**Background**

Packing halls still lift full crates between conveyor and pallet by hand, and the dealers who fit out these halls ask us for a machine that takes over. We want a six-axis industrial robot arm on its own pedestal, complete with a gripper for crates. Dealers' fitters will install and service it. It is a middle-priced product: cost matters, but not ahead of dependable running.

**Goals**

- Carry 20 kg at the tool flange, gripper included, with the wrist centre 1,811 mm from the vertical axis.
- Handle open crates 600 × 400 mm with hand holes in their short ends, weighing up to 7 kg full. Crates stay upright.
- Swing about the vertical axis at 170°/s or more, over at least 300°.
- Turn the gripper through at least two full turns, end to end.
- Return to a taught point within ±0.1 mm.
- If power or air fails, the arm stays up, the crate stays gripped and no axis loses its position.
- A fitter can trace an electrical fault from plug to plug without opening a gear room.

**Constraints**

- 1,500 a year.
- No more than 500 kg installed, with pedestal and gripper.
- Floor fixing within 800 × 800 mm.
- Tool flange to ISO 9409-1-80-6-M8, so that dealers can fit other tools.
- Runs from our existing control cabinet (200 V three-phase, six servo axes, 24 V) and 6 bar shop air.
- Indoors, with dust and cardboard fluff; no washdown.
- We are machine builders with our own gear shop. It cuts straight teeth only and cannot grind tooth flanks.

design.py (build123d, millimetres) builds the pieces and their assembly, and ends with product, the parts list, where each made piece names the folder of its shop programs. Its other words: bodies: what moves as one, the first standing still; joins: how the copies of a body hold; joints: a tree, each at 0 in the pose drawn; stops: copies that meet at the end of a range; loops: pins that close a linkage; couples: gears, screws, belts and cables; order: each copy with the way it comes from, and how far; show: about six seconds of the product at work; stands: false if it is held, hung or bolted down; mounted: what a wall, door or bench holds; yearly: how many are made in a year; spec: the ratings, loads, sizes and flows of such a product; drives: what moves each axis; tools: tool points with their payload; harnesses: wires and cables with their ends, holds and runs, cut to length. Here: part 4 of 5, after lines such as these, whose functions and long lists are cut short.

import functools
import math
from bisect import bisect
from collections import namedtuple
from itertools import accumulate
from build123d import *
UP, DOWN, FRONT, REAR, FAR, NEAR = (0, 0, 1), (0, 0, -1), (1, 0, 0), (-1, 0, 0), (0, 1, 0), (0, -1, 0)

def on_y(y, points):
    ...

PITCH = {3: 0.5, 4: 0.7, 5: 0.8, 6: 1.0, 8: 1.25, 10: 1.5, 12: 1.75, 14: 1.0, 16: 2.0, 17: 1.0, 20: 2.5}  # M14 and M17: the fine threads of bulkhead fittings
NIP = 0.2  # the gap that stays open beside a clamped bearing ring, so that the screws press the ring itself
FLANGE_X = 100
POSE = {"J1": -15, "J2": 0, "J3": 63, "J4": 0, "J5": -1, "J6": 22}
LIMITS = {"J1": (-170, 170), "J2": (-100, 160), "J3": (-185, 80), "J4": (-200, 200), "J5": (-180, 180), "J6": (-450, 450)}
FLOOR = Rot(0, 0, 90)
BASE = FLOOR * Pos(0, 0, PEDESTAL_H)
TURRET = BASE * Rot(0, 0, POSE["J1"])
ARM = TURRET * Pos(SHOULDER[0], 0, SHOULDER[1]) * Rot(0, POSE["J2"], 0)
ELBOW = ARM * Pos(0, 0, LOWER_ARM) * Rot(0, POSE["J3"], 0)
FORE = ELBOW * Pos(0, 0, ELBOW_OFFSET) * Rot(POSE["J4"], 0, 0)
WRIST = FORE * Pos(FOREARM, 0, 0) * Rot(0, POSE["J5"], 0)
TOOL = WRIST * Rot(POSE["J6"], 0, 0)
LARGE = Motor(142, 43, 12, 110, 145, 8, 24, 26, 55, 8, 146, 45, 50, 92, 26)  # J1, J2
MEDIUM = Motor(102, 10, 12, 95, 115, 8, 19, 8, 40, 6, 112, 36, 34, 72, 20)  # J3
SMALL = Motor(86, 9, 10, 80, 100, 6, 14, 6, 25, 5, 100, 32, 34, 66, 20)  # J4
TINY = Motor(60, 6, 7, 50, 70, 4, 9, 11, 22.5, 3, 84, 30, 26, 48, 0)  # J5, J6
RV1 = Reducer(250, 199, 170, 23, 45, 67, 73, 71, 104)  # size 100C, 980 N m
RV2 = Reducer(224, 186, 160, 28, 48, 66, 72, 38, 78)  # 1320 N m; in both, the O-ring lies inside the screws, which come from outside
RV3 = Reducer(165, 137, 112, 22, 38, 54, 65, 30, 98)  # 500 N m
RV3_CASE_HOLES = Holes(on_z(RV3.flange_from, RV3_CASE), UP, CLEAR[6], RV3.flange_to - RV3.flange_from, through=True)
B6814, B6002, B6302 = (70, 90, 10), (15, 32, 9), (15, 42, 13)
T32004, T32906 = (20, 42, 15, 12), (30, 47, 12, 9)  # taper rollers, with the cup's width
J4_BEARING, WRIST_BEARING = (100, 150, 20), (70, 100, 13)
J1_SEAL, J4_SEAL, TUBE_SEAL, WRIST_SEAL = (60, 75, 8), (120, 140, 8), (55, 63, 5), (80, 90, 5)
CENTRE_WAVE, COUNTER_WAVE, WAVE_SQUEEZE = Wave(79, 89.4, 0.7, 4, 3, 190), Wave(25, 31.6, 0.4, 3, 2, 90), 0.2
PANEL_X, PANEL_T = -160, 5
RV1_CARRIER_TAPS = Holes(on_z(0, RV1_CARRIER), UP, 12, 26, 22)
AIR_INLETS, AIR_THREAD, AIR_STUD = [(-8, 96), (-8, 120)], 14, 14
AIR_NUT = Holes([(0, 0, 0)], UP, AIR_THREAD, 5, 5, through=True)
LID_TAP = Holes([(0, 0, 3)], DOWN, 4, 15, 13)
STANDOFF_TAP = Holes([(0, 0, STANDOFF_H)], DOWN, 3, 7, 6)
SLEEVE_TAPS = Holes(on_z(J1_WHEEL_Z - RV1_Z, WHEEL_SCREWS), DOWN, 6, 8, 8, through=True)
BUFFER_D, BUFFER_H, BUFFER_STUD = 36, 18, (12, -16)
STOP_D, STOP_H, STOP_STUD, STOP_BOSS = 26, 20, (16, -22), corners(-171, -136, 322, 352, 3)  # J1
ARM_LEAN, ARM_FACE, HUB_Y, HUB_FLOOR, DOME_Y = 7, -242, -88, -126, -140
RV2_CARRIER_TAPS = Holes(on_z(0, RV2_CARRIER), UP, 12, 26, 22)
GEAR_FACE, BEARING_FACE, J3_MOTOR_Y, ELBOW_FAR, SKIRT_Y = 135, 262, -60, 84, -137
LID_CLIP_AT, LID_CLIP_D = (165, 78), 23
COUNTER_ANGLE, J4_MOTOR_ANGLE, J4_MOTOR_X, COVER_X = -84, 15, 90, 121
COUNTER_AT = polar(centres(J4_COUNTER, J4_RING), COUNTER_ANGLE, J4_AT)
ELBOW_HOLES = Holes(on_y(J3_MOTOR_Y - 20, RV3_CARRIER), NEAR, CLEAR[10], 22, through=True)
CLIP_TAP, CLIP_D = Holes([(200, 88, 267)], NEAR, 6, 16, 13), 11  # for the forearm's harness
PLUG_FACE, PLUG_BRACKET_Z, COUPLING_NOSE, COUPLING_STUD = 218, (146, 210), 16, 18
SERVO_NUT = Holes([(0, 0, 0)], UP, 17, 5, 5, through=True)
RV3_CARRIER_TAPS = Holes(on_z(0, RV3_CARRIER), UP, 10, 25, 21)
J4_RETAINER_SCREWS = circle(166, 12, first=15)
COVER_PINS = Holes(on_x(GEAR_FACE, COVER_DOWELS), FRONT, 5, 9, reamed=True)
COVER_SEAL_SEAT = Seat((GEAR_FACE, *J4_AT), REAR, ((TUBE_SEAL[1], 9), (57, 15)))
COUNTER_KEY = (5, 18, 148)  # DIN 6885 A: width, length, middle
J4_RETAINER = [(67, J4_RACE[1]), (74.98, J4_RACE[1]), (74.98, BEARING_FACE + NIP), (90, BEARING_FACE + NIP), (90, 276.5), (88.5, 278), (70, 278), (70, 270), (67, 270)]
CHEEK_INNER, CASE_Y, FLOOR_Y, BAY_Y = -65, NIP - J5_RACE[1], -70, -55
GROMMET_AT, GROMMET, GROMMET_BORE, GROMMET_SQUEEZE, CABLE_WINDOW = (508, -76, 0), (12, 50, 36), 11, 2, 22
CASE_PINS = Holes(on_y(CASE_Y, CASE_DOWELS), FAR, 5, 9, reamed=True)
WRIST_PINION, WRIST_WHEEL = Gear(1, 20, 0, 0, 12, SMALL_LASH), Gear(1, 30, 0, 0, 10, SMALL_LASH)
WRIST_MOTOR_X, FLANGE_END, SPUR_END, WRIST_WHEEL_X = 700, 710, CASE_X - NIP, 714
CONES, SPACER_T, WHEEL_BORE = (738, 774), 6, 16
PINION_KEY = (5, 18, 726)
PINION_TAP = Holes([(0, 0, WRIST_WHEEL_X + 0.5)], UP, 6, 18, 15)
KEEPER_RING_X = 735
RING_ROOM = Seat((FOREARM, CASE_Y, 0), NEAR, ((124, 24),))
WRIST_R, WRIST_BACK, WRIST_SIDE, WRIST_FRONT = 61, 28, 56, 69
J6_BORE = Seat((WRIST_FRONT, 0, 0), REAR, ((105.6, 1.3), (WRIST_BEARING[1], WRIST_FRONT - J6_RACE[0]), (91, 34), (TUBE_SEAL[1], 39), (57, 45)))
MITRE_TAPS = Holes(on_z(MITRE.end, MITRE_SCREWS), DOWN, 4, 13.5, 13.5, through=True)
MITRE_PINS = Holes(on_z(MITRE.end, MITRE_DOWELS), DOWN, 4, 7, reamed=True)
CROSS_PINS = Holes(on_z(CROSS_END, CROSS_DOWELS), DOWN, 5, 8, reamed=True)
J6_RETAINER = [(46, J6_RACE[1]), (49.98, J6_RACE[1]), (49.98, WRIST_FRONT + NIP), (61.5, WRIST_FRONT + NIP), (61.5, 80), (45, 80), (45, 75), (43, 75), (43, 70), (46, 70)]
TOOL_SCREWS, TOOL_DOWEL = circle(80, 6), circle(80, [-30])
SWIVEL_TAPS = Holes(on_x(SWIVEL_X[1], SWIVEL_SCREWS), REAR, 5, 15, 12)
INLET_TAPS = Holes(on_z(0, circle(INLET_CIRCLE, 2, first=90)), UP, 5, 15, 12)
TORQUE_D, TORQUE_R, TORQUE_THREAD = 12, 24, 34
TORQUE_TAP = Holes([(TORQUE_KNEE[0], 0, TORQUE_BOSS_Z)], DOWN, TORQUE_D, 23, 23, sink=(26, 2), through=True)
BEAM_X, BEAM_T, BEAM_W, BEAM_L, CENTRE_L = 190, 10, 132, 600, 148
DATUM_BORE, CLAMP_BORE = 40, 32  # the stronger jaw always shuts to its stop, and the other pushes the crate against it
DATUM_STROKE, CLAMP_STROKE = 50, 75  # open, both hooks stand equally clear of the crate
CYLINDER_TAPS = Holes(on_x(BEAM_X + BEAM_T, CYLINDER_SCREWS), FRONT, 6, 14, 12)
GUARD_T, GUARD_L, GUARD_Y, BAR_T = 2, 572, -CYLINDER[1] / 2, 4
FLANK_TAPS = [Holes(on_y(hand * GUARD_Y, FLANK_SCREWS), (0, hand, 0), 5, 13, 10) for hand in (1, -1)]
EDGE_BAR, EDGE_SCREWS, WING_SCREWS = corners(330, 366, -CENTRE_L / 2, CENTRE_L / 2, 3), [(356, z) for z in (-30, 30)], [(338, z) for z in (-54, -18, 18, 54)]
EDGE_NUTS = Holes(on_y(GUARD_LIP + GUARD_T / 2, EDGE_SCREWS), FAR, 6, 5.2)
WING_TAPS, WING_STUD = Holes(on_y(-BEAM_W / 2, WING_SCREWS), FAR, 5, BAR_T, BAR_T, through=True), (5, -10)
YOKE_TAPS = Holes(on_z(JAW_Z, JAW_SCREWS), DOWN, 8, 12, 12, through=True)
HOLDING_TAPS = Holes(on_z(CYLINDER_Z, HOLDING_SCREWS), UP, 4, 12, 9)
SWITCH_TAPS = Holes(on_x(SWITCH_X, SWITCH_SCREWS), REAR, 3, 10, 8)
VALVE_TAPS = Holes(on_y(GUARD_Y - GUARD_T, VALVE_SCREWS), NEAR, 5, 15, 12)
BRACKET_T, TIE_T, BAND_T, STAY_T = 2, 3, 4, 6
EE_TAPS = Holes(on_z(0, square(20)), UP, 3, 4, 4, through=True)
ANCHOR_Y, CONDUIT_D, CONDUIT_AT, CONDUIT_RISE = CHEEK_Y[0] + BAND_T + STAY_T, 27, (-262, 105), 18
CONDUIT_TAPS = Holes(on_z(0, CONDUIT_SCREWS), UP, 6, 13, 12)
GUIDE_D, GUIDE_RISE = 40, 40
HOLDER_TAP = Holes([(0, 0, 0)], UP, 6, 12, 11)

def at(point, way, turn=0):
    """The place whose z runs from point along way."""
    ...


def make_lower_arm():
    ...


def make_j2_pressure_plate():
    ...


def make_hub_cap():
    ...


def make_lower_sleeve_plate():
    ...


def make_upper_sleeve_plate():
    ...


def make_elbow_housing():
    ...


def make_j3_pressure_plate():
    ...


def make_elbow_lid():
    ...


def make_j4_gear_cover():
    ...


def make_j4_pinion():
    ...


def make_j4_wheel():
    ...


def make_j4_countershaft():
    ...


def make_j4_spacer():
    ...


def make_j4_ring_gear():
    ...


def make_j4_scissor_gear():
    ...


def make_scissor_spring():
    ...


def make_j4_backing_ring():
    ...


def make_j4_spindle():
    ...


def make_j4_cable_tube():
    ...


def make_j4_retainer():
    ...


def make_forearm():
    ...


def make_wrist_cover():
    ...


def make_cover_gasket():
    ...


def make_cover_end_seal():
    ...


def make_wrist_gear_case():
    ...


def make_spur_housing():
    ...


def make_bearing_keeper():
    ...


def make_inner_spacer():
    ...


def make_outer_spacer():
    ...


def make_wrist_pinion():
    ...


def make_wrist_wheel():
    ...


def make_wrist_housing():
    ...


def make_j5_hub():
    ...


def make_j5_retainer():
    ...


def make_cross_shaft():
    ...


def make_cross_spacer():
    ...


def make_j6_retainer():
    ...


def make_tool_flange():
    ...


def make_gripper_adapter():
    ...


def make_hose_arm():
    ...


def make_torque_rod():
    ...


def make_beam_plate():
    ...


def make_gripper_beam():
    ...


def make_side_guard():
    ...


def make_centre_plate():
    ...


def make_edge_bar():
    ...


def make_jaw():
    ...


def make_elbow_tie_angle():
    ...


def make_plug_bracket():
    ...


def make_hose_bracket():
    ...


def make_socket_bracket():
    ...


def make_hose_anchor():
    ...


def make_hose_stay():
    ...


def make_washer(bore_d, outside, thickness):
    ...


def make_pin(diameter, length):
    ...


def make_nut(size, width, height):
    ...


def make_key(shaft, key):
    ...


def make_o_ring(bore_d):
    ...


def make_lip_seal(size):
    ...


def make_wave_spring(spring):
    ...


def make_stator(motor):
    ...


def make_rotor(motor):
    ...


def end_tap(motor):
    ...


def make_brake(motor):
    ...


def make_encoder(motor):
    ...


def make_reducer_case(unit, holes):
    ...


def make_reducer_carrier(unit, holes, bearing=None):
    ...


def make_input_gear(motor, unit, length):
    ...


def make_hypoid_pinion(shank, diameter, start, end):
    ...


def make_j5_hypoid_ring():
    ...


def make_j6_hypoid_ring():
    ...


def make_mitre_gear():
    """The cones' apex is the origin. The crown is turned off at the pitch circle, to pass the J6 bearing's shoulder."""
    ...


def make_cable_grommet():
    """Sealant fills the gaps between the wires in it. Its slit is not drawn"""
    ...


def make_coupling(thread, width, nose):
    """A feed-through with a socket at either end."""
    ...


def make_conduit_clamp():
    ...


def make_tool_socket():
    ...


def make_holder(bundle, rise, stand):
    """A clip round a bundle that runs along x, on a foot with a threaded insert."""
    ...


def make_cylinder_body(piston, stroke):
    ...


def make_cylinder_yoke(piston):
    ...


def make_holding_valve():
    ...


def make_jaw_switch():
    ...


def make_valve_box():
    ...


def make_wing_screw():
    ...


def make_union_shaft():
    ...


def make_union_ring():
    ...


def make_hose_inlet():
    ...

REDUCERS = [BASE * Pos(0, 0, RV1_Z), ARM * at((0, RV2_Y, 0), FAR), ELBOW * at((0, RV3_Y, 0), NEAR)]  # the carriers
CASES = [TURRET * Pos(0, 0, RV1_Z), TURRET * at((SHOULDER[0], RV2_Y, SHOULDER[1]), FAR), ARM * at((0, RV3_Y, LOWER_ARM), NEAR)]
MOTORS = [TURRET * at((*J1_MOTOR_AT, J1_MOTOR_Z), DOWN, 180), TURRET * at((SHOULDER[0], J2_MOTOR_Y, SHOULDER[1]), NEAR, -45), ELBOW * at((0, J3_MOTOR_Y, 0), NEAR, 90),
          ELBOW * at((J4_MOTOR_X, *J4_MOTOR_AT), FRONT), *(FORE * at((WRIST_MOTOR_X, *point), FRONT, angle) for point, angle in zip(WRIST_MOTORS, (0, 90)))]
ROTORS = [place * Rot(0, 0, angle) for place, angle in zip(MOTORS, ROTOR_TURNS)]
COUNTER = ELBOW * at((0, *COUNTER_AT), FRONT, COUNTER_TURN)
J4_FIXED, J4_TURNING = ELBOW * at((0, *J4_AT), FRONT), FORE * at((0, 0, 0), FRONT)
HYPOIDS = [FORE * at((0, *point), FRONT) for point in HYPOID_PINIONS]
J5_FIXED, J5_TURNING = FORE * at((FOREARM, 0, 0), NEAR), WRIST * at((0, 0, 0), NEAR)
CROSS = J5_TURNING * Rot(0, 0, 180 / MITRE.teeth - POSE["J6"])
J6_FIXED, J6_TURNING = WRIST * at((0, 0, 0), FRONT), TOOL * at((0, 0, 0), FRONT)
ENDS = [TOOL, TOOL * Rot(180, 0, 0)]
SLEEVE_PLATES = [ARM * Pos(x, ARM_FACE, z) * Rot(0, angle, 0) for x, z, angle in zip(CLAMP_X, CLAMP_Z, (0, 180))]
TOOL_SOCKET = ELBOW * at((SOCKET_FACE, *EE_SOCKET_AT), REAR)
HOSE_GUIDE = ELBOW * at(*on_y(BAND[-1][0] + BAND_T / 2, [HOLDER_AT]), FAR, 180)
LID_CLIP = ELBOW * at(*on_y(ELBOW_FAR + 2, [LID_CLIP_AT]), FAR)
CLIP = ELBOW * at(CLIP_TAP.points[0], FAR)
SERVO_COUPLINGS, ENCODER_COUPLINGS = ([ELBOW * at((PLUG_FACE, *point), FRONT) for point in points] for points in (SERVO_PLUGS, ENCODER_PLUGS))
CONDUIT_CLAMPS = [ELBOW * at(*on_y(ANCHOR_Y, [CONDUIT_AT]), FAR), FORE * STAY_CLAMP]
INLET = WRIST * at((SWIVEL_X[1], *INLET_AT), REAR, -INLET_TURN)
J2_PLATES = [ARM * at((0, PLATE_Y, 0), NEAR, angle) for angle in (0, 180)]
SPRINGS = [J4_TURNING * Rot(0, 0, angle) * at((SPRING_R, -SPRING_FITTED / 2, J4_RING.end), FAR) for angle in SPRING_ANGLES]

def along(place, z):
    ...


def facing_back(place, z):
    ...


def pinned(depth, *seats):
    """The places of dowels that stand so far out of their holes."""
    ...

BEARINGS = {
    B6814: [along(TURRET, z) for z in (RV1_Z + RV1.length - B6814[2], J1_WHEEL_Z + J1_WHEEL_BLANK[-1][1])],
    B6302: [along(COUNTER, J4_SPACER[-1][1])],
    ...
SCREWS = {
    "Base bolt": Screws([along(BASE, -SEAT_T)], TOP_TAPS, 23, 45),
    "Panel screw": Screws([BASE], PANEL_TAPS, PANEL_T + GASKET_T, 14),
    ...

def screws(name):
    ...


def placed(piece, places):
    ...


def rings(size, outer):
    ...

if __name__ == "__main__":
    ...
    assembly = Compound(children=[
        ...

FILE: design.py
        ROTORS[1] * make_input_gear(LARGE, RV2, 70),  # J2 input gear-1
        ARM * make_lower_arm(),  # Lower arm-1
        *placed(make_j2_pressure_plate(), J2_PLATES),  # J2 pressure plate
        ARM * at((0, HUB_FLOOR, 0), NEAR) * make_hub_cap(),  # Hub cap-1
        SLEEVE_PLATES[0] * make_lower_sleeve_plate(),  # Lower sleeve plate-1
        SLEEVE_PLATES[1] * make_upper_sleeve_plate(),  # Upper sleeve plate-1
        CASES[2] * make_reducer_case(RV3, RV3_CASE_HOLES),  # J3 reducer case-1
        REDUCERS[2] * make_reducer_carrier(RV3, RV3_CARRIER_TAPS),  # J3 reducer carrier-1
        along(REDUCERS[2], 0.75) * make_o_ring(RV3.ring),  # J3 carrier O ring-1
        along(CASES[2], RV3.flange_to + 5) * make_o_ring(RV3.spigot - 3),  # J3 case O ring-1
        ROTORS[2] * make_input_gear(MEDIUM, RV3, 95),  # J3 input gear-1
        ELBOW * make_elbow_housing(),  # Elbow housing-1
        ELBOW * at((0, ELBOW_HOLES.points[0][1], 0), FAR) * make_j3_pressure_plate(),  # J3 pressure plate-1
        ELBOW * make_elbow_lid(),  # Elbow lid-1
        LID_CLIP * make_holder(LID_CLIP_D, 0, 30),  # Harness clip-1
        CLIP * make_holder(CLIP_D, 0, 21),  # Cable clip-1
        ELBOW * make_plug_bracket(),  # Plug bracket-1
        *placed(make_coupling(SERVO_NUT.d, 22, 17), SERVO_COUPLINGS),  # Servo coupling
        *placed(make_nut(SERVO_NUT.d, 22, SERVO_NUT.depth), [facing_back(place, -TIE_T) for place in SERVO_COUPLINGS]),  # Coupling nut
        *placed(make_coupling(AIR_NUT.d, 17, 12), ENCODER_COUPLINGS),  # Encoder coupling
        MOTORS[2] * make_stator(MEDIUM),  # J3 motor stator-1
        ROTORS[2] * make_rotor(MEDIUM),  # J3 motor rotor-1
        MOTORS[2] * make_brake(MEDIUM),  # J3 motor brake-1
        MOTORS[2] * make_encoder(MEDIUM),  # J3 motor encoder-1
        along(MOTORS[2], 3) * make_o_ring(MEDIUM.pilot - 3),  # J3 motor O ring-1
        ELBOW * make_elbow_tie_angle(),  # Elbow tie angle-1
        ELBOW * make_hose_bracket(),  # Hose bracket-1
        ELBOW * make_socket_bracket(),  # Socket bracket-1
        ELBOW * make_hose_anchor(),  # Hose anchor-1
        *placed(make_conduit_clamp(), CONDUIT_CLAMPS),  # Conduit clamp
        TOOL_SOCKET * make_tool_socket(),  # Tool socket-1
        HOSE_GUIDE * make_holder(GUIDE_D, GUIDE_RISE, 12),  # Hose guide-1
        ELBOW * make_j4_gear_cover(),  # J4 gear cover-1
        *placed(make_pin(5, 12), pinned(6, (ELBOW, COVER_PINS), (FORE, CASE_PINS), (CROSS, CROSS_PINS))),  # Dowel
        MOTORS[3] * make_stator(SMALL),  # J4 motor stator-1
        ROTORS[3] * make_rotor(SMALL),  # J4 motor rotor-1
        MOTORS[3] * make_brake(SMALL),  # J4 motor brake-1
        MOTORS[3] * make_encoder(SMALL),  # J4 motor encoder-1
        along(MOTORS[3], 3) * make_o_ring(SMALL.pilot - 3),  # J4 motor O ring-1
        along(ROTORS[3], -J4_MOTOR_X) * make_j4_pinion(),  # J4 pinion-1
        COUNTER * make_j4_countershaft(),  # J4 countershaft-1
        COUNTER * make_j4_wheel(),  # J4 wheel-1
        COUNTER * make_key(B6002[0], COUNTER_KEY),  # Countershaft key-1
        COUNTER * make_j4_spacer(),  # J4 spacer-1
        *rings(B6002, False),  # Countershaft bearing inner
        *rings(B6002, True),  # Countershaft bearing outer
        ELBOW * at((GEAR_FACE - B6002[2] + WAVE_SQUEEZE, *COUNTER_AT), REAR) * make_wave_spring(COUNTER_WAVE),  # Countershaft wave spring-1
        *rings(B6302, False),  # Countershaft front bearing inner
        *rings(B6302, True),  # Countershaft front bearing outer
        J4_TURNING * make_j4_ring_gear(),  # J4 ring gear-1
        J4_TURNING * make_j4_scissor_gear(),  # J4 scissor gear-1
        *placed(make_scissor_spring(), SPRINGS),  # Scissor spring
        J4_TURNING * make_j4_spindle(),  # J4 spindle-1
        J4_TURNING * make_j4_cable_tube(),  # J4 cable tube-1
        *rings(J4_BEARING, False),  # J4 bearing inner
        *rings(J4_BEARING, True),  # J4 bearing outer
        J4_FIXED * make_j4_backing_ring(),  # J4 backing ring-1
        J4_FIXED * make_j4_retainer(),  # J4 retainer-1
        along(J4_FIXED, BEARING_FACE + NIP - 0.75) * make_o_ring(J4_BEARING[1] + 1),  # J4 retainer O ring-1
        facing_back(J4_FIXED, J4_RETAINER[-3][1]) * make_lip_seal(J4_SEAL),  # J4 lip seal-1
        *placed(make_lip_seal(TUBE_SEAL), [along(J4_FIXED, GEAR_FACE - COVER_SEAL_SEAT.steps[0][1]), along(J6_FIXED, WRIST_FRONT - J6_BORE.steps[3][1])]),  # Tube lip seal
        FORE * make_forearm(),  # Forearm-1
        FORE * make_cover_gasket(),  # Cover gasket-1
        FORE * make_wrist_cover(),  # Wrist cover-1
        FORE * make_hose_stay(),  # Hose stay-1
        FORE * make_cable_grommet(),  # Cable grommet-1
        FORE * make_wrist_gear_case(),  # Wrist gear case-1
        along(J5_FIXED, 0.75 - CASE_Y) * make_o_ring(RING_ROOM.steps[0][0] + 1),  # Gear case O ring-1
        FORE * make_cover_end_seal(),  # Cover end seal-1
        FORE * make_spur_housing(),  # Spur housing-1
        *placed(make_bearing_keeper(), HYPOIDS),  # Bearing keeper
        *placed(make_o_ring(T32004[1] - 3), [along(place, KEEPER_RING_X) for place in HYPOIDS]),  # Keeper O ring
        *placed(make_o_ring(TINY.pilot - 3), [along(place, 3) for place in MOTORS[4:]]),  # Wrist motor O ring
        *placed(make_stator(TINY), MOTORS[4:]),  # Wrist motor stator
        *placed(make_rotor(TINY), ROTORS[4:]),  # Wrist motor rotor
        *placed(make_brake(TINY), MOTORS[4:]),  # Wrist motor brake
        *placed(make_encoder(TINY), MOTORS[4:]),  # Wrist motor encoder
        *placed(make_wrist_pinion(), [along(place, TINY.shoulder) for place in ROTORS[4:]]),  # Wrist pinion
        *placed(make_washer(3.2, 12, 1), [along(place, TINY.shoulder + WRIST_PINION.end) for place in ROTORS[4:]]),  # Wrist pinion washer
        *placed(make_wrist_wheel(), [along(place, WRIST_WHEEL_X) for place in HYPOIDS]),  # Wrist wheel
        *placed(make_washer(6.4, 22, 2), [along(place, WRIST_WHEEL_X - 2) for place in HYPOIDS]),  # Wrist wheel washer
        *rings(T32004, False),  # Pinion bearing inner
        *rings(T32004, True),  # Pinion bearing outer
        *placed(make_inner_spacer(), [along(place, T32004[2]) for place in BEARINGS[T32004][::2]]),  # Inner spacer
        *placed(make_outer_spacer(), [along(place, T32004[2]) for place in BEARINGS[T32004][::2]]),  # Outer spacer
        *placed(make_key(WHEEL_BORE, PINION_KEY), HYPOIDS),  # Pinion key
        HYPOIDS[0] * make_hypoid_pinion(18, 17, 782, 802),  # J5 hypoid pinion-1
        HYPOIDS[1] * make_hypoid_pinion(22, 15, 804, 822),  # J6 hypoid pinion-1
        J5_TURNING * make_j5_hypoid_ring(),  # J5 hypoid ring-1
        CROSS * make_j6_hypoid_ring(),  # J6 hypoid ring-1
        *rings(WRIST_BEARING, False),  # Wrist bearing inner
        *rings(WRIST_BEARING, True),  # Wrist bearing outer
        *placed(make_lip_seal(WRIST_SEAL), [along(J5_FIXED, 0.5 - CHEEK_INNER), facing_back(J6_FIXED, J6_RETAINER[5][1])]),  # Wrist lip seal
        J5_FIXED * make_j5_retainer(),  # J5 retainer-1
        J5_TURNING * make_j5_hub(),  # J5 hub-1
        WRIST * make_wrist_housing(),  # Wrist housing-1
        CROSS * make_cross_shaft(),  # Cross shaft-1
        CROSS * make_cross_spacer(),  # Cross spacer-1
        *rings(T32906, False),  # Cross bearing inner
        *rings(T32906, True),  # Cross bearing outer
        *placed(make_mitre_gear(), [CROSS, J6_TURNING]),  # Mitre gear
        *placed(make_pin(MITRE_PINS.d, 10), pinned(5, (CROSS, MITRE_PINS), (J6_TURNING, MITRE_PINS))),  # Mitre dowel
        J6_FIXED * make_j6_retainer(),  # J6 retainer-1
        along(J6_FIXED, WRIST_FRONT + NIP - 0.75) * make_o_ring(WRIST_BEARING[1] + 1),  # J6 retainer O ring-1
        J6_TURNING * make_tool_flange(),  # Tool flange-1
        J6_TURNING * Pos(*TOOL_DOWEL[0], FLANGE_X - 8) * make_pin(8, 16),  # Tool dowel-1
        J6_TURNING * make_gripper_adapter(),  # Gripper adapter-1
        J6_TURNING * make_union_shaft(),  # Union shaft-1
        WRIST * make_union_ring(),  # Union ring-1
        WRIST * make_hose_arm(),  # Hose arm-1
        INLET * make_hose_inlet(),  # Hose inlet-1
        WRIST * make_torque_rod(),  # Torque rod-1
        WRIST * along(Pos(*TORQUE_TAP.points[0]), -TORQUE_TAP.sink[1]) * make_nut(TORQUE_D, 18, 10.8),  # Torque rod nut-1
        TOOL * make_beam_plate(),  # Beam plate-1
        TOOL * make_gripper_beam(),  # Gripper beam-1
        ENDS[0] * make_cylinder_body(DATUM_BORE, DATUM_STROKE),  # Datum cylinder body-1
        ENDS[0] * make_cylinder_yoke(DATUM_BORE),  # Datum cylinder yoke-1
        ENDS[1] * make_cylinder_body(CLAMP_BORE, CLAMP_STROKE),  # Cylinder body-1
        ENDS[1] * make_cylinder_yoke(CLAMP_BORE),  # Cylinder yoke-1
        *placed(make_jaw(), ENDS),  # Jaw

        *placed(make_holding_valve(), ENDS),  # Holding valve
        *placed(make_jaw_switch(), ENDS),  # Jaw switch
        *placed(make_side_guard(), ENDS),  # Side guard
        TOOL * make_centre_plate(),  # Centre plate-1
        TOOL * make_valve_box(),  # Valve box-1
        TOOL * make_edge_bar(),  # Edge bar-1
        *placed(make_wing_screw(), [TOOL * at(point, NEAR) for point in on_y(-BEAM_W / 2 - GUARD_T, WING_SCREWS)]),  # Wing screw
        *screws("Base bolt"),  # Base bolt
        *screws("Panel screw"),  # Panel screw
        *screws("Earth screw"),  # Earth screw
        *screws("Strap screw"),  # Strap screw
        *screws("Frame earth screw"),  # Frame earth screw
        *screws("Connector screw"),  # Connector screw
        *screws("Battery case screw"),  # Battery case screw
        *screws("Battery lid screw"),  # Battery lid screw
        *screws("Board screw"),  # Board screw
        *screws("Tie bar screw"),  # Tie bar screw
        *screws("Cable tube screw"),  # Cable tube screw
        *screws("J1 carrier screw"),  # J1 carrier screw
        *screws("J1 wheel screw"),  # J1 wheel screw
        *screws("J1 case screw"),  # J1 case screw
        *screws("Table screw"),  # Table screw
        *screws("J1 pinion screw"),  # J1 pinion screw
        *screws("J1 motor screw"),  # J1 motor screw
        *screws("Hood screw"),  # Hood screw
        *screws("Hood foot screw"),  # Hood foot screw
        *screws("J1 grease plug"),  # J1 grease plug
        *screws("J1 outlet plug"),  # J1 outlet plug
        *screws("J2 grease plug"),  # J2 grease plug
        *screws("J2 outlet plug"),  # J2 outlet plug
        *screws("J3 grease plug"),  # J3 grease plug
        *screws("J3 vent plug"),  # J3 vent plug
        *screws("J4 grease plug"),  # J4 grease plug
        *screws("Setting plug"),  # Setting plug
        *screws("Tie post screw"),  # Tie post screw
        *screws("J2 case screw"),  # J2 case screw
        *screws("J2 input screw"),  # J2 input screw
        *screws("J2 motor screw"),  # J2 motor screw
        *screws("J2 carrier screw"),  # J2 carrier screw
        *screws("Hub cap screw"),  # Hub cap screw
        *screws("Sleeve plate screw"),  # Sleeve plate screw
        *screws("J3 case screw"),  # J3 case screw
        *screws("J3 carrier screw"),  # J3 carrier screw
        *screws("J3 input screw"),  # J3 input screw
        *screws("J3 motor screw"),  # J3 motor screw
        *screws("Elbow lid screw"),  # Elbow lid screw
        *screws("Lid clip screw"),  # Lid clip screw
        *screws("Clip stud"),  # Clip stud
        *screws("Plug bracket screw"),  # Plug bracket screw
        *screws("Bracket screw"),  # Bracket screw
        *screws("Hose anchor screw"),  # Hose anchor screw
        *screws("Conduit clamp screw"),  # Conduit clamp screw
        *screws("Tie angle screw"),  # Tie angle screw
        *screws("Tool socket screw"),  # Tool socket screw
        *screws("Elbow holder screw"),  # Elbow holder screw
        *screws("Gear cover screw"),  # Gear cover screw
        *screws("J4 motor screw"),  # J4 motor screw
        *screws("J4 pinion screw"),  # J4 pinion screw
        *screws("J4 retainer screw"),  # J4 retainer screw
        *screws("Spindle screw"),  # Spindle screw
        *screws("Cover screw"),  # Cover screw
        *screws("Cover plug"),  # Cover plug
        *screws("Gear case screw"),  # Gear case screw
        *screws("Spur housing screw"),  # Spur housing screw
        *screws("Wrist fill plug"),  # Wrist fill plug
        *screws("Gear case vent plug"),  # Gear case vent plug
        *screws("Wrist drain plug"),  # Wrist drain plug
        *screws("Wrist vent plug"),  # Wrist vent plug
        *screws("Wrist motor screw"),  # Wrist motor screw
        *screws("Wrist pinion screw"),  # Wrist pinion screw
        *screws("Wrist wheel screw"),  # Wrist wheel screw
        *screws("Stay screw"),  # Stay screw
        *screws("Stay holder screw"),  # Stay holder screw
        *screws("J5 retainer screw"),  # J5 retainer screw
        *screws("J5 ring screw"),  # J5 ring screw
        *screws("J5 hub screw"),  # J5 hub screw
        *screws("Cross shaft screw"),  # Cross shaft screw
        *screws("J6 ring screw"),  # J6 ring screw
        *screws("J6 retainer screw"),  # J6 retainer screw
        *screws("Flange screw"),  # Flange screw
        *screws("Adapter screw"),  # Adapter screw
        *screws("Beam screw"),  # Beam screw
        *screws("Cylinder screw"),  # Cylinder screw
        *screws("Jaw screw"),  # Jaw screw
        *screws("Holding valve screw"),  # Holding valve screw
        *screws("Switch screw"),  # Switch screw
        *screws("Guard screw"),  # Guard screw
        *screws("Centre plate screw"),  # Centre plate screw
        *screws("Edge screw"),  # Edge screw
        *placed(make_nut(EDGE_NUTS.d, 10, EDGE_NUTS.depth), pinned(0, (TOOL, EDGE_NUTS))),  # Edge nut
        *screws("Valve box screw"),  # Valve box screw
        *screws("Inlet screw"),  # Inlet screw
        *screws("Hose arm screw"),  # Hose arm screw
    ])


# ---- The product
def spot(frame, *point):
    return [round(v, 7) for v in (frame * Pos(*point)).position]


def aim(frame, way=UP):
    return [round(v, 7) for v in ((frame * Pos(*way)).position - frame.position).normalized()]


def copies(*names):
    """Copies by name: "Dowel-2" is that one, "Cell*4" the first four, a screw's name all of them, any other name its first copy."""
    found = []
    for name in names:
        piece, _, count = name.partition("*")
        count = len(SCREWS[name].places) * len(SCREWS[name].holes.points) if name in SCREWS else int(count or 1)
        found += [name] if "-" in name or "@" in name else [f"{piece}-{k + 1}" for k in range(count)]
    return found


def made(material, finish, *names):
    return {name: {"folder": name.lower().replace(" ", "_"), "material": material, "finish": finish} for name in names}


def bought(name, finish, grams, *tapped, material="steel", stud=None):
    threads = [{"male": False, "d": h.d, "pitch": PITCH[h.d], "from": p, "to": tuple(Vector(p) + Vector(h.way) * h.thread)} for h in tapped for p in h.points]
    if stud:
        threads.append({"male": True, "d": stud[0], "pitch": PITCH[stud[0]], "from": (0, 0, 0), "to": (0, 0, stud[1])})
    return {"bought": name, "finish": finish, "material": material, "grams": grams, "threads": threads}


def servo(title, name, motor, stator, rotor, brake, encoder):
    return {f"{title} stator": bought(name, "black paint", stator), f"{title} rotor": bought(name, "steel", rotor, end_tap(motor)),
            f"{title} brake": bought(name, "black paint", brake), f"{title} encoder": bought(name, "#c8282d plastic", encoder, material="PBT-GF30")}


def bearing(title, name, grams, inner=0.5):
    return {f"{title} {ring}": bought(name, "steel", grams * share) for ring, share in (("inner", inner), ("outer", 1 - inner))}


def lip_seal(size, grams):
    return bought("radial shaft seal {}x{}x{} NBR".format(*size), "black rubber", grams, material="rubber NBR")


def housed(title, k=1):
    """What stands still in a motor."""
    return [f"{title} {part}-{k}" for part in ("stator", "brake", "encoder")]


def both(title, k=1):
    return f"{title} inner-{k}", f"{title} outer-{k}"


def put(frame, way, travel, *names):
    return {"put": copies(*names), "from": aim(frame, way), "travel": travel}


def lead(name, *moves):
    """A step of several moves (frame, way, travel), from the piece's place outward."""
    return {"put": copies(name), "path": [[round(travel * v, 4) for v in aim(frame, way)] for frame, way, travel in moves]}


def first(*names):
    return {"put": copies(*names)}


def stretch(*names):
    return {"put": copies(*names), "in_place": "opened"}


def drive_in(name, *which):
    """Steps that drive a set of screws, one for each place of the tapped piece."""
    places, holes, grip, length, _ = SCREWS[name]
    each = len(holes.points)
    return [put(places[k], tuple(-Vector(holes.way)), length + 60, *copies(name)[k * each:(k + 1) * each]) for k in which or range(len(places))]


def group(name, *steps):
    return {"group": name, "steps": list(steps)}


def hinge(name, on, moves, frame, way=UP, point=(0, 0, 0)):
    joint = {"name": name, "type": "hinge", "on": on, "moves": moves, "at": spot(frame, *point), "axis": aim(frame, way)}
    return joint | ({"range": [limit - POSE[name] for limit in LIMITS[name]]} if name in LIMITS else {})


def couple(follows, drive, ratio, *between, **options):
    return {"follows": follows, "drive": drive, "ratio": ratio, "between": copies(*between), **options}


YELLOW, TEAL, GREY, ZINC = "#f0c419 paint", "#1a8299 paint", "#37383a paint", "zinc steel"
RV_NAMES = ("hollow cycloidal reducer RV-100C, 36.75:1, with centre gear", "cycloidal reducer, 224 across, 1320 N m, 139:1, with input gear", "cycloidal reducer, 165 across, 500 N m, 131:1 at the case, with input gear")
HYPOID_NAMES = ("hypoid reducer set 45:1, lapped, ring 118", "hypoid reducer set 30:1, lapped, ring 80")
CONNECTOR_NAME = "heavy-duty modular connector 24B, housing with two levers and hood, 400 V, modules of 40 A for J1 and J2 and of 10 A"
UNION_NAME = "rotary union with slip ring for robot tools, endless, sealed, on its own bearings: one air way for 10 bar, 8 poles of 60 V 1 A, with leads"
CYLINDERS = {"Datum cylinder": (DATUM_BORE, DATUM_STROKE), "Cylinder": (CLAMP_BORE, CLAMP_STROKE)}

PIECES = {
    **made("mild steel S235", TEAL, "Floor plate", "Column half", "Top plate"),
    **made("cast iron", GREY, "Base"),
    **made("ductile cast iron GJS-400-15", YELLOW, "Turret"),  # grey iron would leave the neck's root no margin in fatigue
    **made("aluminium A356", YELLOW, "Lower arm", "Elbow housing", "Forearm", "Wrist cover", "Wrist gear case", "Wrist housing"),
    **made("aluminium A356", GREY, "J4 gear cover"),
    **made("mild steel S235", GREY, "Connector panel"),
    **made("mild steel S235", YELLOW, "Cable hood", "Hub cap", "Lower sleeve plate", "Upper sleeve plate", "Elbow lid"),
    **made("mild steel S235", ZINC, "Base tie bar", "Sleeve stay", "Turret tie post", "Elbow tie angle", "Hose bracket", "Socket bracket", "Plug bracket"),
    **made("mild steel S235", "blackened steel", "J5 retainer", "Edge bar"),
    **made("stainless steel 304", "stainless steel", "Torque rod"),
    **made("wear steel 450 HB", "blackened steel", "J2 pressure plate", "J3 pressure plate"),
    **made("spring steel", "steel", "Scissor spring"),
    **made("case-hardening steel 16MnCr5", "steel", "J1 wheel", "J1 pinion", "J4 pinion", "J4 wheel", "J4 countershaft", "J4 ring gear", "J4 scissor gear", "Wrist pinion", "Wrist wheel"),
    **made("steel C45", "blackened steel", "J1 cable tube", "J4 cable tube", "J4 spacer", "Inner spacer", "Outer spacer", "Cross spacer", "Bearing keeper", "J4 backing ring"),
    **made("alloy steel 42CrMo4", "blackened steel", "J5 hub", "Cross shaft", "Tool flange"),
    **made("alloy steel 42CrMo4", YELLOW, "J4 spindle"),
    **made("aluminium 6061-T6", YELLOW, "J4 retainer", "J6 retainer"),
    **made("aluminium 6061-T6", GREY, "Gripper adapter"),
    **made("aluminium 6061-T6", "aluminium", "Spur housing", "Hose arm", "Hose anchor"),
    **made("aluminium 6061-T6", "white paint", "Gripper beam", "Beam plate"),
    **made("aluminium 5052-H32", "aluminium", "Hose stay"),
    **made("aluminium 5052-H32", TEAL, "Side guard", "Jaw"),
    **made("aluminium 5052-H32", GREY, "Centre plate", "Rating plate"),
    **made("rubber NBR", "black rubber", "Panel gasket", "Cover gasket"),
    **made("foam", "yellow rubber", "Cover end seal"),
    **made("FR4", "green", "Junction board"),
    **servo("Main motor", "AC servo motor 200 V 2.5 kW, 12 N m at 2000 rpm and 16.5 A, 4500 rpm at most, with shaft seal, brake and absolute encoder with battery alarm", LARGE, 8000, 3200, 2200, 500),
    **servo("J3 motor", "AC servo motor 200 V 1.4 kW, 4.8 N m, 4000 rpm, with shaft seal, brake and absolute encoder with battery alarm", MEDIUM, 3500, 1300, 1000, 250),
    **servo("J4 motor", "AC servo motor 200 V 0.5 kW, 2 N m, 4000 rpm, with shaft seal, brake and absolute encoder with battery alarm", SMALL, 2100, 750, 750, 200),
    **servo("Wrist motor", "AC servo motor 200 V 0.4 kW, 1.3 N m, 5000 rpm, with shaft seal, brake and absolute encoder with battery alarm", TINY, 950, 330, 400, 90),
    "J1 reducer case": bought(RV_NAMES[0], "blackened steel", 9500),
    "J1 reducer carrier": bought(RV_NAMES[0], "steel", 10000, RV1_CARRIER_TAPS),
    "J1 centre gear": bought(RV_NAMES[0], "steel", 700, SLEEVE_TAPS),
    "J2 reducer case": bought(RV_NAMES[1], "steel", 5400),
    "J2 reducer carrier": bought(RV_NAMES[1], "steel", 9600, RV2_CARRIER_TAPS),
    "J2 input gear": bought(RV_NAMES[1], "steel", 230),
    "J3 reducer case": bought(RV_NAMES[2], "steel", 2700),
    "J3 reducer carrier": bought(RV_NAMES[2], "steel", 4000, RV3_CARRIER_TAPS),
    "J3 input gear": bought(RV_NAMES[2], "steel", 320),
    "J5 hypoid pinion": bought(HYPOID_NAMES[0], "steel", 175, PINION_TAP),
    "J5 hypoid ring": bought(HYPOID_NAMES[0], "steel", 670),
    "J6 hypoid pinion": bought(HYPOID_NAMES[1], "steel", 225, PINION_TAP),
    "J6 hypoid ring": bought(HYPOID_NAMES[1], "steel", 370),
    "Mitre gear": bought("ground mitre gear, module 2.5, 36 teeth", "steel", 330, MITRE_TAPS),  # turned, slotted and tapped by its maker
    **bearing("Centre bearing", "ball bearing 6814, 70x90x10", 134),
    **bearing("Countershaft bearing", "ball bearing 6002, 15x32x9", 30, 0.3),
    **bearing("Countershaft front bearing", "ball bearing 6302, 15x42x13", 82, 0.25),
    **bearing("Pinion bearing", "taper-roller bearing 32004 X, 20x42x15", 98),
    **bearing("Cross bearing", "taper-roller bearing 32906, 30x47x12", 72),
    **bearing("J4 bearing", "crossed-roller bearing RB10020, 100x150x20", 1450),
    **bearing("Wrist bearing", "crossed-roller bearing RB7013, 70x100x13", 350),
    **{f"{title} wave spring": bought(f"bearing preload wave spring for a {size[1]} bore, {spring.newtons} N at {spring.height} mm", "steel", grams, material="spring steel") | {"flexible": True}
       for title, size, spring, grams in (("Centre", B6814, CENTRE_WAVE, 8), ("Countershaft", B6002, COUNTER_WAVE, 1))},
    "J1 lip seal": lip_seal(J1_SEAL, 20),
    "J4 lip seal": lip_seal(J4_SEAL, 55),
    "Tube lip seal": lip_seal(TUBE_SEAL, 7),
    "Wrist lip seal": lip_seal(WRIST_SEAL, 13),
    **{f"J{k} {part} O ring": {"bought": f"ORING {d}x2"} for k, unit in enumerate((RV1, RV2, RV3), 1) for part, d in (("carrier", unit.ring), ("case", unit.spigot - 3))},
    **{f"{title} motor O ring": {"bought": f"ORING {motor.pilot - 3}x2"} for title, motor in (("Main", LARGE), ("J3", MEDIUM), ("J4", SMALL), ("Wrist", TINY))},
    **{f"{title} O ring": {"bought": f"ORING {d}x2"}
       for title, d in (("Tube", J1_SEAL[0] - 3), ("J4 retainer", J4_BEARING[1] + 1), ("Gear case", RING_ROOM.steps[0][0] + 1), ("Keeper", T32004[1] - 3), ("J6 retainer", WRIST_BEARING[1] + 1))},
    "Anchor stud": bought("bonded floor anchor stud M20, 70 above the floor", ZINC, 170, stud=(20, 70)),  # without the length in the floor
    "Anchor washer": {"bought": "ISO7089 M20"},
    "Anchor nut": {"bought": "ISO4032 M20"},
    "Edge nut": {"bought": "ISO4032 M6"},
    "Torque rod nut": {"bought": f"ISO4032 M{TORQUE_D}"},
    "Wing screw": bought("wing screw DIN 316 M5x10", ZINC, 8, stud=WING_STUD),
    "Base washer": {"bought": "ISO7089 M16"},
    "J1 pinion washer": bought("hardened shaft end washer 8.4x32x3, 45 HRC", "steel", 17),
    "Wrist pinion washer": bought("hardened shaft end washer 3.2x12x1, 45 HRC", "steel", 1),
    "Wrist wheel washer": bought("hardened shaft end washer 6.4x22x2, 45 HRC", "steel", 5),
    "Countershaft key": bought("parallel key DIN 6885 A 5x5x18", "steel", 3),
    "Pinion key": bought("parallel key DIN 6885 A 5x5x18", "steel", 3),
    "Dowel": {"bought": "ISO2338 5x12"},
    "Base dowel": {"bought": "ISO2338 12x24"},
    "Mitre dowel": {"bought": "ISO2338 4x10"},
    "Tool dowel": {"bought": "ISO2338 8x16"},
    "Buffer": bought("stop bolt 36x18, rubber tyre on a steel head, M12 stud 12.9", "black rubber", 100, stud=BUFFER_STUD),
    "J1 stop bolt": bought("stop bolt 26x20, rubber tyre on a steel head, M16 stud 12.9", "black rubber", 95, stud=STOP_STUD),
    "Connector housing": bought(CONNECTOR_NAME, "#5a5c60 paint", 330, material="aluminium"),
    "Connector hood": bought(CONNECTOR_NAME, "#5a5c60 paint", 480, material="aluminium"),
    "Connector lever": bought(CONNECTOR_NAME, ZINC, 45),
    "Battery case": bought("panel battery holder for four C cells, with leads", "black plastic", 90, LID_TAP, material="ABS"),
    "Battery lid": bought("battery holder lid with contacts", "black plastic", 25, material="ABS"),
    "Cell": bought("alkaline cell LR14 (C), 1.5 V", "steel", 68),
    "Air fitting": bought("push-on bulkhead air union M14x1 for hose 8", "brass", 42, material="brass", stud=(AIR_THREAD, -AIR_STUD)),
    "Bulkhead nut": bought("bulkhead lock nut M14x1, 17 across flats", "brass", 4, AIR_NUT, material="brass"),
    "Servo coupling": bought("M17 bulkhead feed-through connector, 5 poles and leading earth, 630 V 14 A, IP67", ZINC, 42, material="zinc", stud=(SERVO_NUT.d, -COUPLING_STUD)),
    "Coupling nut": bought("bulkhead lock nut M17x1, 22 across flats", "brass", 8, SERVO_NUT, material="brass"),
    "Encoder coupling": bought("M12 bulkhead feed-through connector, 8 poles, screened, IP67", ZINC, 24, material="zinc", stud=(AIR_NUT.d, -COUPLING_STUD)),
    "Standoff": bought("hexagon standoff M3x10, male and female", "brass", 2, STANDOFF_TAP, material="brass", stud=(3, -PANEL_T)),
    "Tool socket": bought("flange socket M23 for tool signals and air", ZINC, 45, EE_TAPS, material="zinc"),
    "Hose guide": bought("sliding guide ring 40 with M6 insert", "white plastic", 32, HOLDER_TAP, material="PA6"),
    "Conduit clamp": bought(f"hinged clamp for corrugated conduit {CONDUIT_D}, with a holding rib and two M6 inserts", "white plastic", 40, CONDUIT_TAPS, material="PA6"),
    "Cable grommet": bought(f"slit sealing grommet 14x38x50, bore {GROMMET_BORE}", "black rubber", 28, material="rubber NBR"),
    **{name: bought(f"hinged cable clip {size} with M6 insert", "black plastic", grams, HOLDER_TAP, material="PA6") for name, size, grams in (("Harness clip", LID_CLIP_D, 19), ("Cable clip", CLIP_D, 14))},
    **{f"{title} {part}": bought(f"guided pneumatic cylinder, bore {piston}, stroke {stroke}, with magnet piston", metal, grams, *taps, material=metal)
       for title, (piston, stroke) in CYLINDERS.items() for part, metal, grams, *taps in (("body", "aluminium", 1000, CYLINDER_TAPS, HOLDING_TAPS, SWITCH_TAPS, *FLANK_TAPS), ("yoke", "steel", 620, YOKE_TAPS))},
    "Holding valve": bought("double pilot-operated check valve, flanged, with O-rings, hand release and push-in ports for hose 6", "aluminium", 110, material="aluminium"),
    "Jaw switch": bought("magnetic cylinder sensor with two set points, 24 V PNP, with lead and M8 plug", "black plastic", 12, material="PA6"),
    "Valve box": bought("5/2 solenoid valve 24 V 2 W with spring return, flow controls, silencer, pressure switch and three M8 sockets, in a box", "#a9a6a4 plastic", 540, VALVE_TAPS, material="PC"),
    "Hose inlet": bought("hybrid connector M23, 8 poles and an air way: flanged housing with side entry, plug with fitting for conduit 27", "black plastic", 110, INLET_TAPS, material="PA6"),
    "Union shaft": bought(UNION_NAME, "aluminium", 480, material="aluminium"),
    "Union ring": bought(UNION_NAME, GREY, 780, SWIVEL_TAPS, material="aluminium"),
    **{name: {"bought": f"{s.kind} M{s.holes.d}x{s.length}", "finish": ZINC if name in ("Base bolt", "Cylinder screw", "Edge screw") else "blackened steel"} for name, s in SCREWS.items()},
}

BODIES = {
    "base": copies("Base"),
    "turret": copies("Turret", "J1 reducer case", "J1 case O ring", "J1 case screw", "Table screw", "J1 stop bolt", "J1 lip seal", "Centre bearing outer-2", "Centre wave spring", *housed("Main motor"), *housed("Main motor", 2), "Main motor O ring*2",
                     "J1 motor screw", "J2 motor screw", "J2 reducer case", "J2 case O ring", "J2 case screw", "Buffer*2", "Cable hood", "Sleeve stay", "Hood screw", "Hood foot screw", "J1 grease plug", "J2 grease plug", "Turret tie post", "Tie post screw"),
    "lower arm": copies("Lower arm", "J2 reducer carrier", "J2 carrier O ring", "J2 carrier screw", "J2 pressure plate*2", "J2 outlet plug", "Hub cap", "Hub cap screw", "Lower sleeve plate", "Upper sleeve plate", "Sleeve plate screw", "J3 reducer case", "J3 case O ring", "J3 case screw", "J3 vent plug"),
    "elbow": copies("Elbow housing", "J3 reducer carrier", "J3 carrier O ring", "J3 carrier screw", "J3 pressure plate", *housed("J3 motor"), "J3 motor O ring", "J3 motor screw", "Buffer-3", "Buffer-4", "Elbow lid", "Elbow lid screw", "Harness clip", "Lid clip screw", "Cable clip", "Clip stud",
                    "J4 gear cover", "Gear cover screw", "Dowel*2", "Tube lip seal", *housed("J4 motor"), "J4 motor O ring", "J4 motor screw", "Countershaft bearing outer", "Countershaft wave spring", "Countershaft front bearing outer",
                    "J4 bearing outer", "J4 backing ring", "J4 retainer", "J4 retainer O ring", "J4 lip seal", "J4 retainer screw", "Elbow tie angle", "Tie angle screw", "Hose bracket", "Socket bracket", "Bracket screw", "Tool socket", "Tool socket screw", "Air fitting-3", "Air fitting-4", "Bulkhead nut-3", "Bulkhead nut-4", "Hose guide", "Elbow holder screw",
                    "J3 grease plug", "J4 grease plug", "Setting plug", "Plug bracket", "Plug bracket screw", "Servo coupling*2", "Coupling nut*2", "Encoder coupling*2", "Bulkhead nut-5", "Bulkhead nut-6",
                    "Hose anchor", "Hose anchor screw", "Conduit clamp", "Conduit clamp screw"),
    "forearm": copies("Forearm", "J4 spindle", "J4 cable tube", "J4 ring gear", "J4 scissor gear", f"Scissor spring*{len(SPRINGS)}", "J4 bearing inner", "Spindle screw", "Wrist cover", "Cover gasket", "Cover end seal", "Cover screw", "Cover plug",
                      "Wrist gear case", "Gear case O ring", "Gear case screw", "Wrist fill plug", "Gear case vent plug", "Wrist drain plug", "Dowel-3", "Dowel-4", "Spur housing", "Spur housing screw", "Bearing keeper*2", "Keeper O ring*2",
                      *housed("Wrist motor"), *housed("Wrist motor", 2), "Wrist motor O ring*2", "Wrist motor screw", "Pinion bearing outer*4", "Outer spacer*2", "Wrist bearing outer",
                      "Wrist lip seal", "J5 retainer", "J5 retainer screw", "Hose stay", "Stay screw", "Conduit clamp-2", "Stay holder screw", "Cable grommet"),
    "wrist": copies("Wrist housing", "J5 hub", "J5 hub screw", "Wrist bearing inner", "J5 hypoid ring", "J5 ring screw", "Cross bearing outer*2", "Wrist bearing outer-2", "J6 retainer", "J6 retainer O ring", "J6 retainer screw", "Wrist lip seal-2", "Tube lip seal-2", "Wrist vent plug",
                    "Torque rod", "Torque rod nut"),
    "swivel": copies("Union ring", "Hose arm", "Hose arm screw", "Hose inlet", "Inlet screw"),
    "flange": copies("Tool flange", "Mitre gear-2", "Wrist bearing inner-2", "Flange screw", "Mitre dowel-3", "Mitre dowel-4", "Tool dowel", "Gripper adapter", "Adapter screw", "Union shaft", "Beam plate", "Gripper beam", "Beam screw", "Datum cylinder body", "Cylinder body", "Cylinder screw", "Side guard*2",
                     "Guard screw", "Centre plate", "Centre plate screw", "Edge bar", "Edge screw", "Edge nut*2", "Wing screw*4", "Valve box", "Valve box screw",
                     "Holding valve*2", "Holding valve screw", "Jaw switch*2", "Switch screw"),
    "J1 centre gear": copies("J1 centre gear", "J1 wheel", "J1 wheel screw", "Centre bearing inner*2"),
    "J1 rotor": copies("Main motor rotor", "J1 pinion", "J1 pinion washer", "J1 pinion screw"),
    "J2 rotor": copies("Main motor rotor-2", "J2 input gear", "J2 input screw"),
    "J3 rotor": copies("J3 motor rotor", "J3 input gear", "J3 input screw"),
    "J4 countershaft": copies("J4 countershaft", "J4 wheel", "Countershaft key", "J4 spacer", "Countershaft bearing inner", "Countershaft front bearing inner"),
    "J4 rotor": copies("J4 motor rotor", "J4 pinion", "J4 pinion screw"),
    "J6 cross shaft": copies("Cross shaft", "Mitre gear", "Cross shaft screw", "Mitre dowel*2", "Cross bearing inner*2", "Cross spacer", "J6 hypoid ring", "Dowel-5", "Dowel-6", "Dowel-7", "J6 ring screw"),
    **{f"J{k + 4} pinion": copies(f"J{k + 4} hypoid pinion", *(f"{name}-{k}" for name in ("Wrist wheel", "Wrist wheel washer", "Wrist wheel screw", "Pinion key", "Inner spacer")), f"Pinion bearing inner-{2 * k - 1}", f"Pinion bearing inner-{2 * k}") for k in (1, 2)},
    **{f"J{k + 4} rotor": [f"{name}-{k}" for name in ("Wrist motor rotor", "Wrist pinion", "Wrist pinion washer", "Wrist pinion screw")] for k in (1, 2)},
    **{f"jaw {k}": [f"{title} yoke-1", f"Jaw-{k}", *copies("Jaw screw")[4 * k - 4:4 * k]] for k, title in enumerate(CYLINDERS, 1)},
}

# Lip seals and dowels are drawn at their nominal sizes, without the oversize that they are sold with
PRESSED = [
    *((f"{ring}-{k}", seat) for ring, seat in (("Centre bearing inner", "J1 centre gear"), ("Cross bearing inner", "Cross shaft"), ("Cross bearing outer", "J5 hub"), ("Base dowel", "Top plate")) for k in (1, 2)),
    *((name, "J4 countershaft") for name in ("Countershaft bearing inner", "Countershaft front bearing inner", "J4 wheel")),
    *((f"Pinion bearing inner-{k + 1}", f"J{5 + k // 2} hypoid pinion") for k in range(4)), *((f"Mitre dowel-{k + 1}", ("Cross shaft", "Tool flange")[k // 2]) for k in range(4)), *((f"Dowel-{k}", "Cross shaft") for k in (5, 6, 7)),
    ("J1 lip seal", "Turret"), ("Tube lip seal", "J4 gear cover"), ("Tube lip seal-2", "Wrist housing"), ("J4 lip seal", "J4 retainer"), ("Wrist lip seal", "Forearm"), ("Wrist lip seal-2", "J6 retainer"),
    ("Dowel", "Elbow housing"), ("Dowel-2", "Elbow housing"), ("Dowel-3", "Forearm"), ("Dowel-4", "Forearm"), ("Tool dowel", "Tool flange"),
]
GLUED = [
    ("Centre bearing outer", "J1 reducer carrier"), ("Countershaft front bearing outer", "Elbow housing"),
    ("Bearing keeper", "Spur housing"), ("Bearing keeper-2", "Spur housing"), ("J4 cable tube", "J4 spindle"),  # retaining compound of the kind that a puller undoes
    ("Cover end seal", "Wrist gear case"), ("Rating plate", "Column half"),
]
WELDED = [("Column half", "Column half-2"), *((f"Column half-{k}", plate) for k in (1, 2) for plate in ("Floor plate", "Top plate"))]  # MAG fillets

# Liquid gasket goes on the faces of the J4 cover and spindle, the J5 hub and the wrist gear case, and under the heads of the flange screws; shims set the hypoid and mitre meshes; neither is drawn, nor the grease
ORDER = [
    first("Floor plate"), put(FLOOR, UP, 60, "Column half"), put(FLOOR, FAR, 300, "Column half-2"), put(FLOOR, UP, 60, "Top plate"), put(FLOOR, NEAR, 160, "Rating plate"),
    put(FLOOR, UP, 100, "Anchor stud*8"), put(FLOOR, UP, 100, "Anchor washer*8"), put(FLOOR, UP, 100, "Anchor nut*8"),
    # J1 is built in a turning stand, as its screws come from below
    *(group(f"J{k} reducer", first(f"J{k} reducer case", f"J{k} reducer carrier"), stretch(f"J{k} case O ring", f"J{k} carrier O ring")) for k in (1, 2, 3)),
    group("J1 gears", first("@J1 reducer"), put(BASE, UP, 120, *both("Centre bearing")), put(BASE, UP, 120, "J1 centre gear"), put(BASE, UP, 120, "J1 wheel"), *drive_in("J1 wheel screw"), put(BASE, UP, 120, *both("Centre bearing", 2))),
    group("turret", first("Turret"), put(BASE, DOWN, 150, "J1 lip seal"), put(BASE, DOWN, 150, "Centre wave spring"), put(BASE, DOWN, 200, "@J1 gears"), *drive_in("J1 case screw"), put(BASE, DOWN, 60, "J1 stop bolt"), *drive_in("Table screw")),
    group("cable tube", first("J1 cable tube"), stretch("Tube O ring")),
    group("base", first("Base"), put(BASE, UP, 100, "@cable tube"), *drive_in("Cable tube screw"), put(BASE, UP, 200, "@turret"), put(BASE, DOWN, 360, "J1 carrier screw")),
    put(BASE, UP, 60, "Base dowel*2"), put(BASE, UP, 100, "@base"), put(BASE, UP, 60, "Base washer*4"), *drive_in("Base bolt"),
    # J2, then the J1 motor beside it
    put(TURRET, NEAR, 200, "@J2 reducer"), *drive_in("J2 case screw"), put(TURRET, NEAR, 100, "Buffer*2"),
    group("J2 motor", first(*housed("Main motor", 2), "Main motor rotor-2"), stretch("Main motor O ring-2"), put(MOTORS[1], UP, 60, "J2 input gear"), *drive_in("J2 input screw")),
    put(MOTORS[1], DOWN, 280, "@J2 motor"), *drive_in("J2 motor screw"),
    group("J1 motor", first(*housed("Main motor"), "Main motor rotor"), stretch("Main motor O ring"), put(MOTORS[0], UP, 60, "J1 pinion"), put(MOTORS[0], UP, 30, "J1 pinion washer"), *drive_in("J1 pinion screw")),
    put(MOTORS[0], DOWN, 280, "@J1 motor"), *drive_in("J1 motor screw"), put(TURRET, UP, 60, "Turret tie post"), *drive_in("Tie post screw"),
    put(ARM, NEAR, 150, "Lower arm"), put(ARM, NEAR, 150, "J2 pressure plate*2"), *drive_in("J2 carrier screw"),
    # J3
    put(ARM, FAR, 120, "@J3 reducer"), *drive_in("J3 case screw"),
    group("elbow", first("Elbow housing"), put(ELBOW, NEAR, 90, "Buffer-3", "Buffer-4"), put(ELBOW, REAR, 60, "Dowel*2")), put(ELBOW, FAR, 150, "@elbow"), put(ELBOW, FAR, 200, "J3 pressure plate"), *drive_in("J3 carrier screw"),
    group("J3 motor", first(*housed("J3 motor"), "J3 motor rotor"), stretch("J3 motor O ring"), put(MOTORS[2], UP, 60, "J3 input gear"), *drive_in("J3 input screw")),
    put(MOTORS[2], DOWN, 260, "@J3 motor"), *drive_in("J3 motor screw"),
    group("lid", first("Elbow lid"), put(ELBOW, FAR, 40, "Harness clip"), *drive_in("Lid clip screw")), put(ELBOW, FAR, 60, "@lid"), *drive_in("Elbow lid screw"),
    *drive_in("Clip stud"), put(ELBOW, FAR, 40, "Cable clip"),
    group("plug bracket", first("Plug bracket"), put(ELBOW, FRONT, 40, "Servo coupling*2", "Encoder coupling*2"), put(ELBOW, REAR, 50, "Coupling nut*2", "Bulkhead nut-5", "Bulkhead nut-6")),
    put(ELBOW, FAR, 60, "@plug bracket"), *drive_in("Plug bracket screw"),
    # Wrist, cartridge and forearm, on the bench
    group("dowelled flange", first("Tool flange"), put(WRIST, REAR, 50, "Mitre dowel-3", "Mitre dowel-4")),
    group("cups", first("J5 hub"), put(CROSS, DOWN, 40, "Cross bearing outer"), put(CROSS, UP, 40, "Cross bearing outer-2")),
    group("hub", first("Cross shaft"), put(CROSS, DOWN, 30, "Mitre dowel*2"), put(CROSS, DOWN, 40, "Mitre gear"), *drive_in("Cross shaft screw"), put(CROSS, UP, 30, "Dowel-5", "Dowel-6", "Dowel-7"),
          put(CROSS, UP, 60, "Cross bearing inner"), put(CROSS, UP, 60, "Cross spacer"), put(CROSS, UP, 80, "@cups"), put(CROSS, UP, 40, "Cross bearing inner-2")),
    *(group(f"J{k} retainer", first(f"J{k} retainer"), put(frame, FRONT, 30, seal), stretch(f"J{k} retainer O ring")) for k, frame, seal in ((4, FORE, "J4 lip seal"), (6, WRIST, "Wrist lip seal-2"))),
    group("wrist", first("Wrist housing"), put(WRIST, FRONT, 60, "Tube lip seal-2"), put(WRIST, NEAR, 60, "@hub"), *drive_in("J5 hub screw"), put(WRIST, FRONT, 60, "Mitre gear-2"),
          put(WRIST, FRONT, 60, *both("Wrist bearing", 2)), put(WRIST, FRONT, 60, "@J6 retainer"), *drive_in("J6 retainer screw"), put(WRIST, FRONT, 90, "@dowelled flange"), *drive_in("Flange screw")),
    *(step for k in (1, 2) for step in (
        group(f"J{k + 4} pinion", first(f"J{k + 4} hypoid pinion"), put(FORE, REAR, 80, *both("Pinion bearing", 2 * k)), put(FORE, REAR, 80, f"Inner spacer-{k}", f"Outer spacer-{k}"), put(FORE, REAR, 80, *both("Pinion bearing", 2 * k - 1)),
              put(FORE, FAR, 30, f"Pinion key-{k}"), put(FORE, REAR, 60, f"Wrist wheel-{k}"), put(FORE, REAR, 60, f"Wrist wheel washer-{k}"), *drive_in("Wrist wheel screw", k - 1)),
        group(f"J{k + 4} motor", first(*housed("Wrist motor", k), f"Wrist motor rotor-{k}"), stretch(f"Wrist motor O ring-{k}"), put(FORE, FRONT, 40, f"Wrist pinion-{k}"), put(FORE, FRONT, 40, f"Wrist pinion washer-{k}"),
              *drive_in("Wrist pinion screw", k - 1)))),
    group("spur housing", first("Spur housing"), put(FORE, FRONT, 30, "Bearing keeper*2"), stretch("Keeper O ring*2")),
    group("cartridge", first("Wrist gear case"), put(FORE, REAR, 120, "@J5 pinion"), put(FORE, REAR, 120, "@J6 pinion"), put(FORE, REAR, 60, "Cover end seal"), put(FORE, REAR, 60, "@spur housing"), *drive_in("Spur housing screw"),
          put(FORE, REAR, 200, "@J5 motor"), put(FORE, REAR, 200, "@J6 motor"), *drive_in("Wrist motor screw"), put(FORE, FAR, 60, "Gear case O ring")),
    # The taper nose of the setting pin, a tool 5 x 125, winds the scissor gear up as it is pushed through both rings from behind
    group("ring gear", first("J4 ring gear"), put(FORE, FRONT, 30, f"Scissor spring*{len(SPRINGS)}"), put(FORE, FRONT, 30, "J4 scissor gear")),
    group("forearm", first("Forearm"), put(FORE, NEAR, 60, "Wrist lip seal"), put(FORE, NEAR, 60, *both("Wrist bearing")), put(FORE, NEAR, 60, "J5 retainer"), *drive_in("J5 retainer screw"),
          put(FORE, FAR, 160, "@wrist"), put(FORE, NEAR, 60, "J5 hypoid ring"), *drive_in("J5 ring screw"), put(FORE, NEAR, 60, "J6 hypoid ring"), *drive_in("J6 ring screw"),
          put(FORE, NEAR, 60, "Dowel-3", "Dowel-4"), put(FORE, NEAR, 100, "@cartridge"), *drive_in("Gear case screw"),
          put(FORE, REAR, 60, "J4 spindle"), put(FORE, REAR, 80, "@J4 retainer"), put(FORE, REAR, 80, *both("J4 bearing")), put(FORE, REAR, 60, "J4 backing ring"), put(FORE, REAR, 60, "@ring gear"),
          *drive_in("Spindle screw"), put(FORE, REAR, 60, "J4 cable tube")),
    # J4
    group("countershaft", first("J4 countershaft"), put(ELBOW, REAR, 100, *both("Countershaft front bearing")), put(ELBOW, REAR, 100, "J4 spacer"), put(COUNTER, FRONT, 30, "Countershaft key"), put(ELBOW, REAR, 60, "J4 wheel"),
          put(ELBOW, REAR, 40, *both("Countershaft bearing"))),
    put(ELBOW, REAR, 340, "@countershaft"),
    # The forearm goes in at its zero notch, with the setting pin running ahead through the port; then the pin is drawn and the port is plugged
    put(ELBOW, FRONT, 200, "@forearm"),
    *(lead(name, (ELBOW, FRONT, 30), (ELBOW, (0, y, z), 150)) for name, (y, z) in zip(copies("J4 retainer screw"), J4_RETAINER_SCREWS)), *drive_in("Setting plug"),
    group("gear cover", first("J4 gear cover"), put(ELBOW, FRONT, 40, "Tube lip seal"), put(ELBOW, FRONT, 40, "Countershaft wave spring")), put(ELBOW, REAR, 260, "@gear cover"), *drive_in("Gear cover screw"),
    group("J4 motor", first(*housed("J4 motor"), "J4 motor rotor"), stretch("J4 motor O ring"), put(ELBOW, FRONT, 40, "J4 pinion"), *drive_in("J4 pinion screw")),
    put(ELBOW, REAR, 260, "@J4 motor"), *drive_in("J4 motor screw"),
    # The gear rooms are filled with grease, with their outlets open
    *drive_in("J1 grease plug"), *drive_in("J1 outlet plug"), *drive_in("J2 grease plug"), *drive_in("J2 outlet plug"), put(ARM, NEAR, 150, "Hub cap"), *drive_in("Hub cap screw"),
    *drive_in("J3 grease plug"), *drive_in("J3 vent plug"), *drive_in("J4 grease plug"),
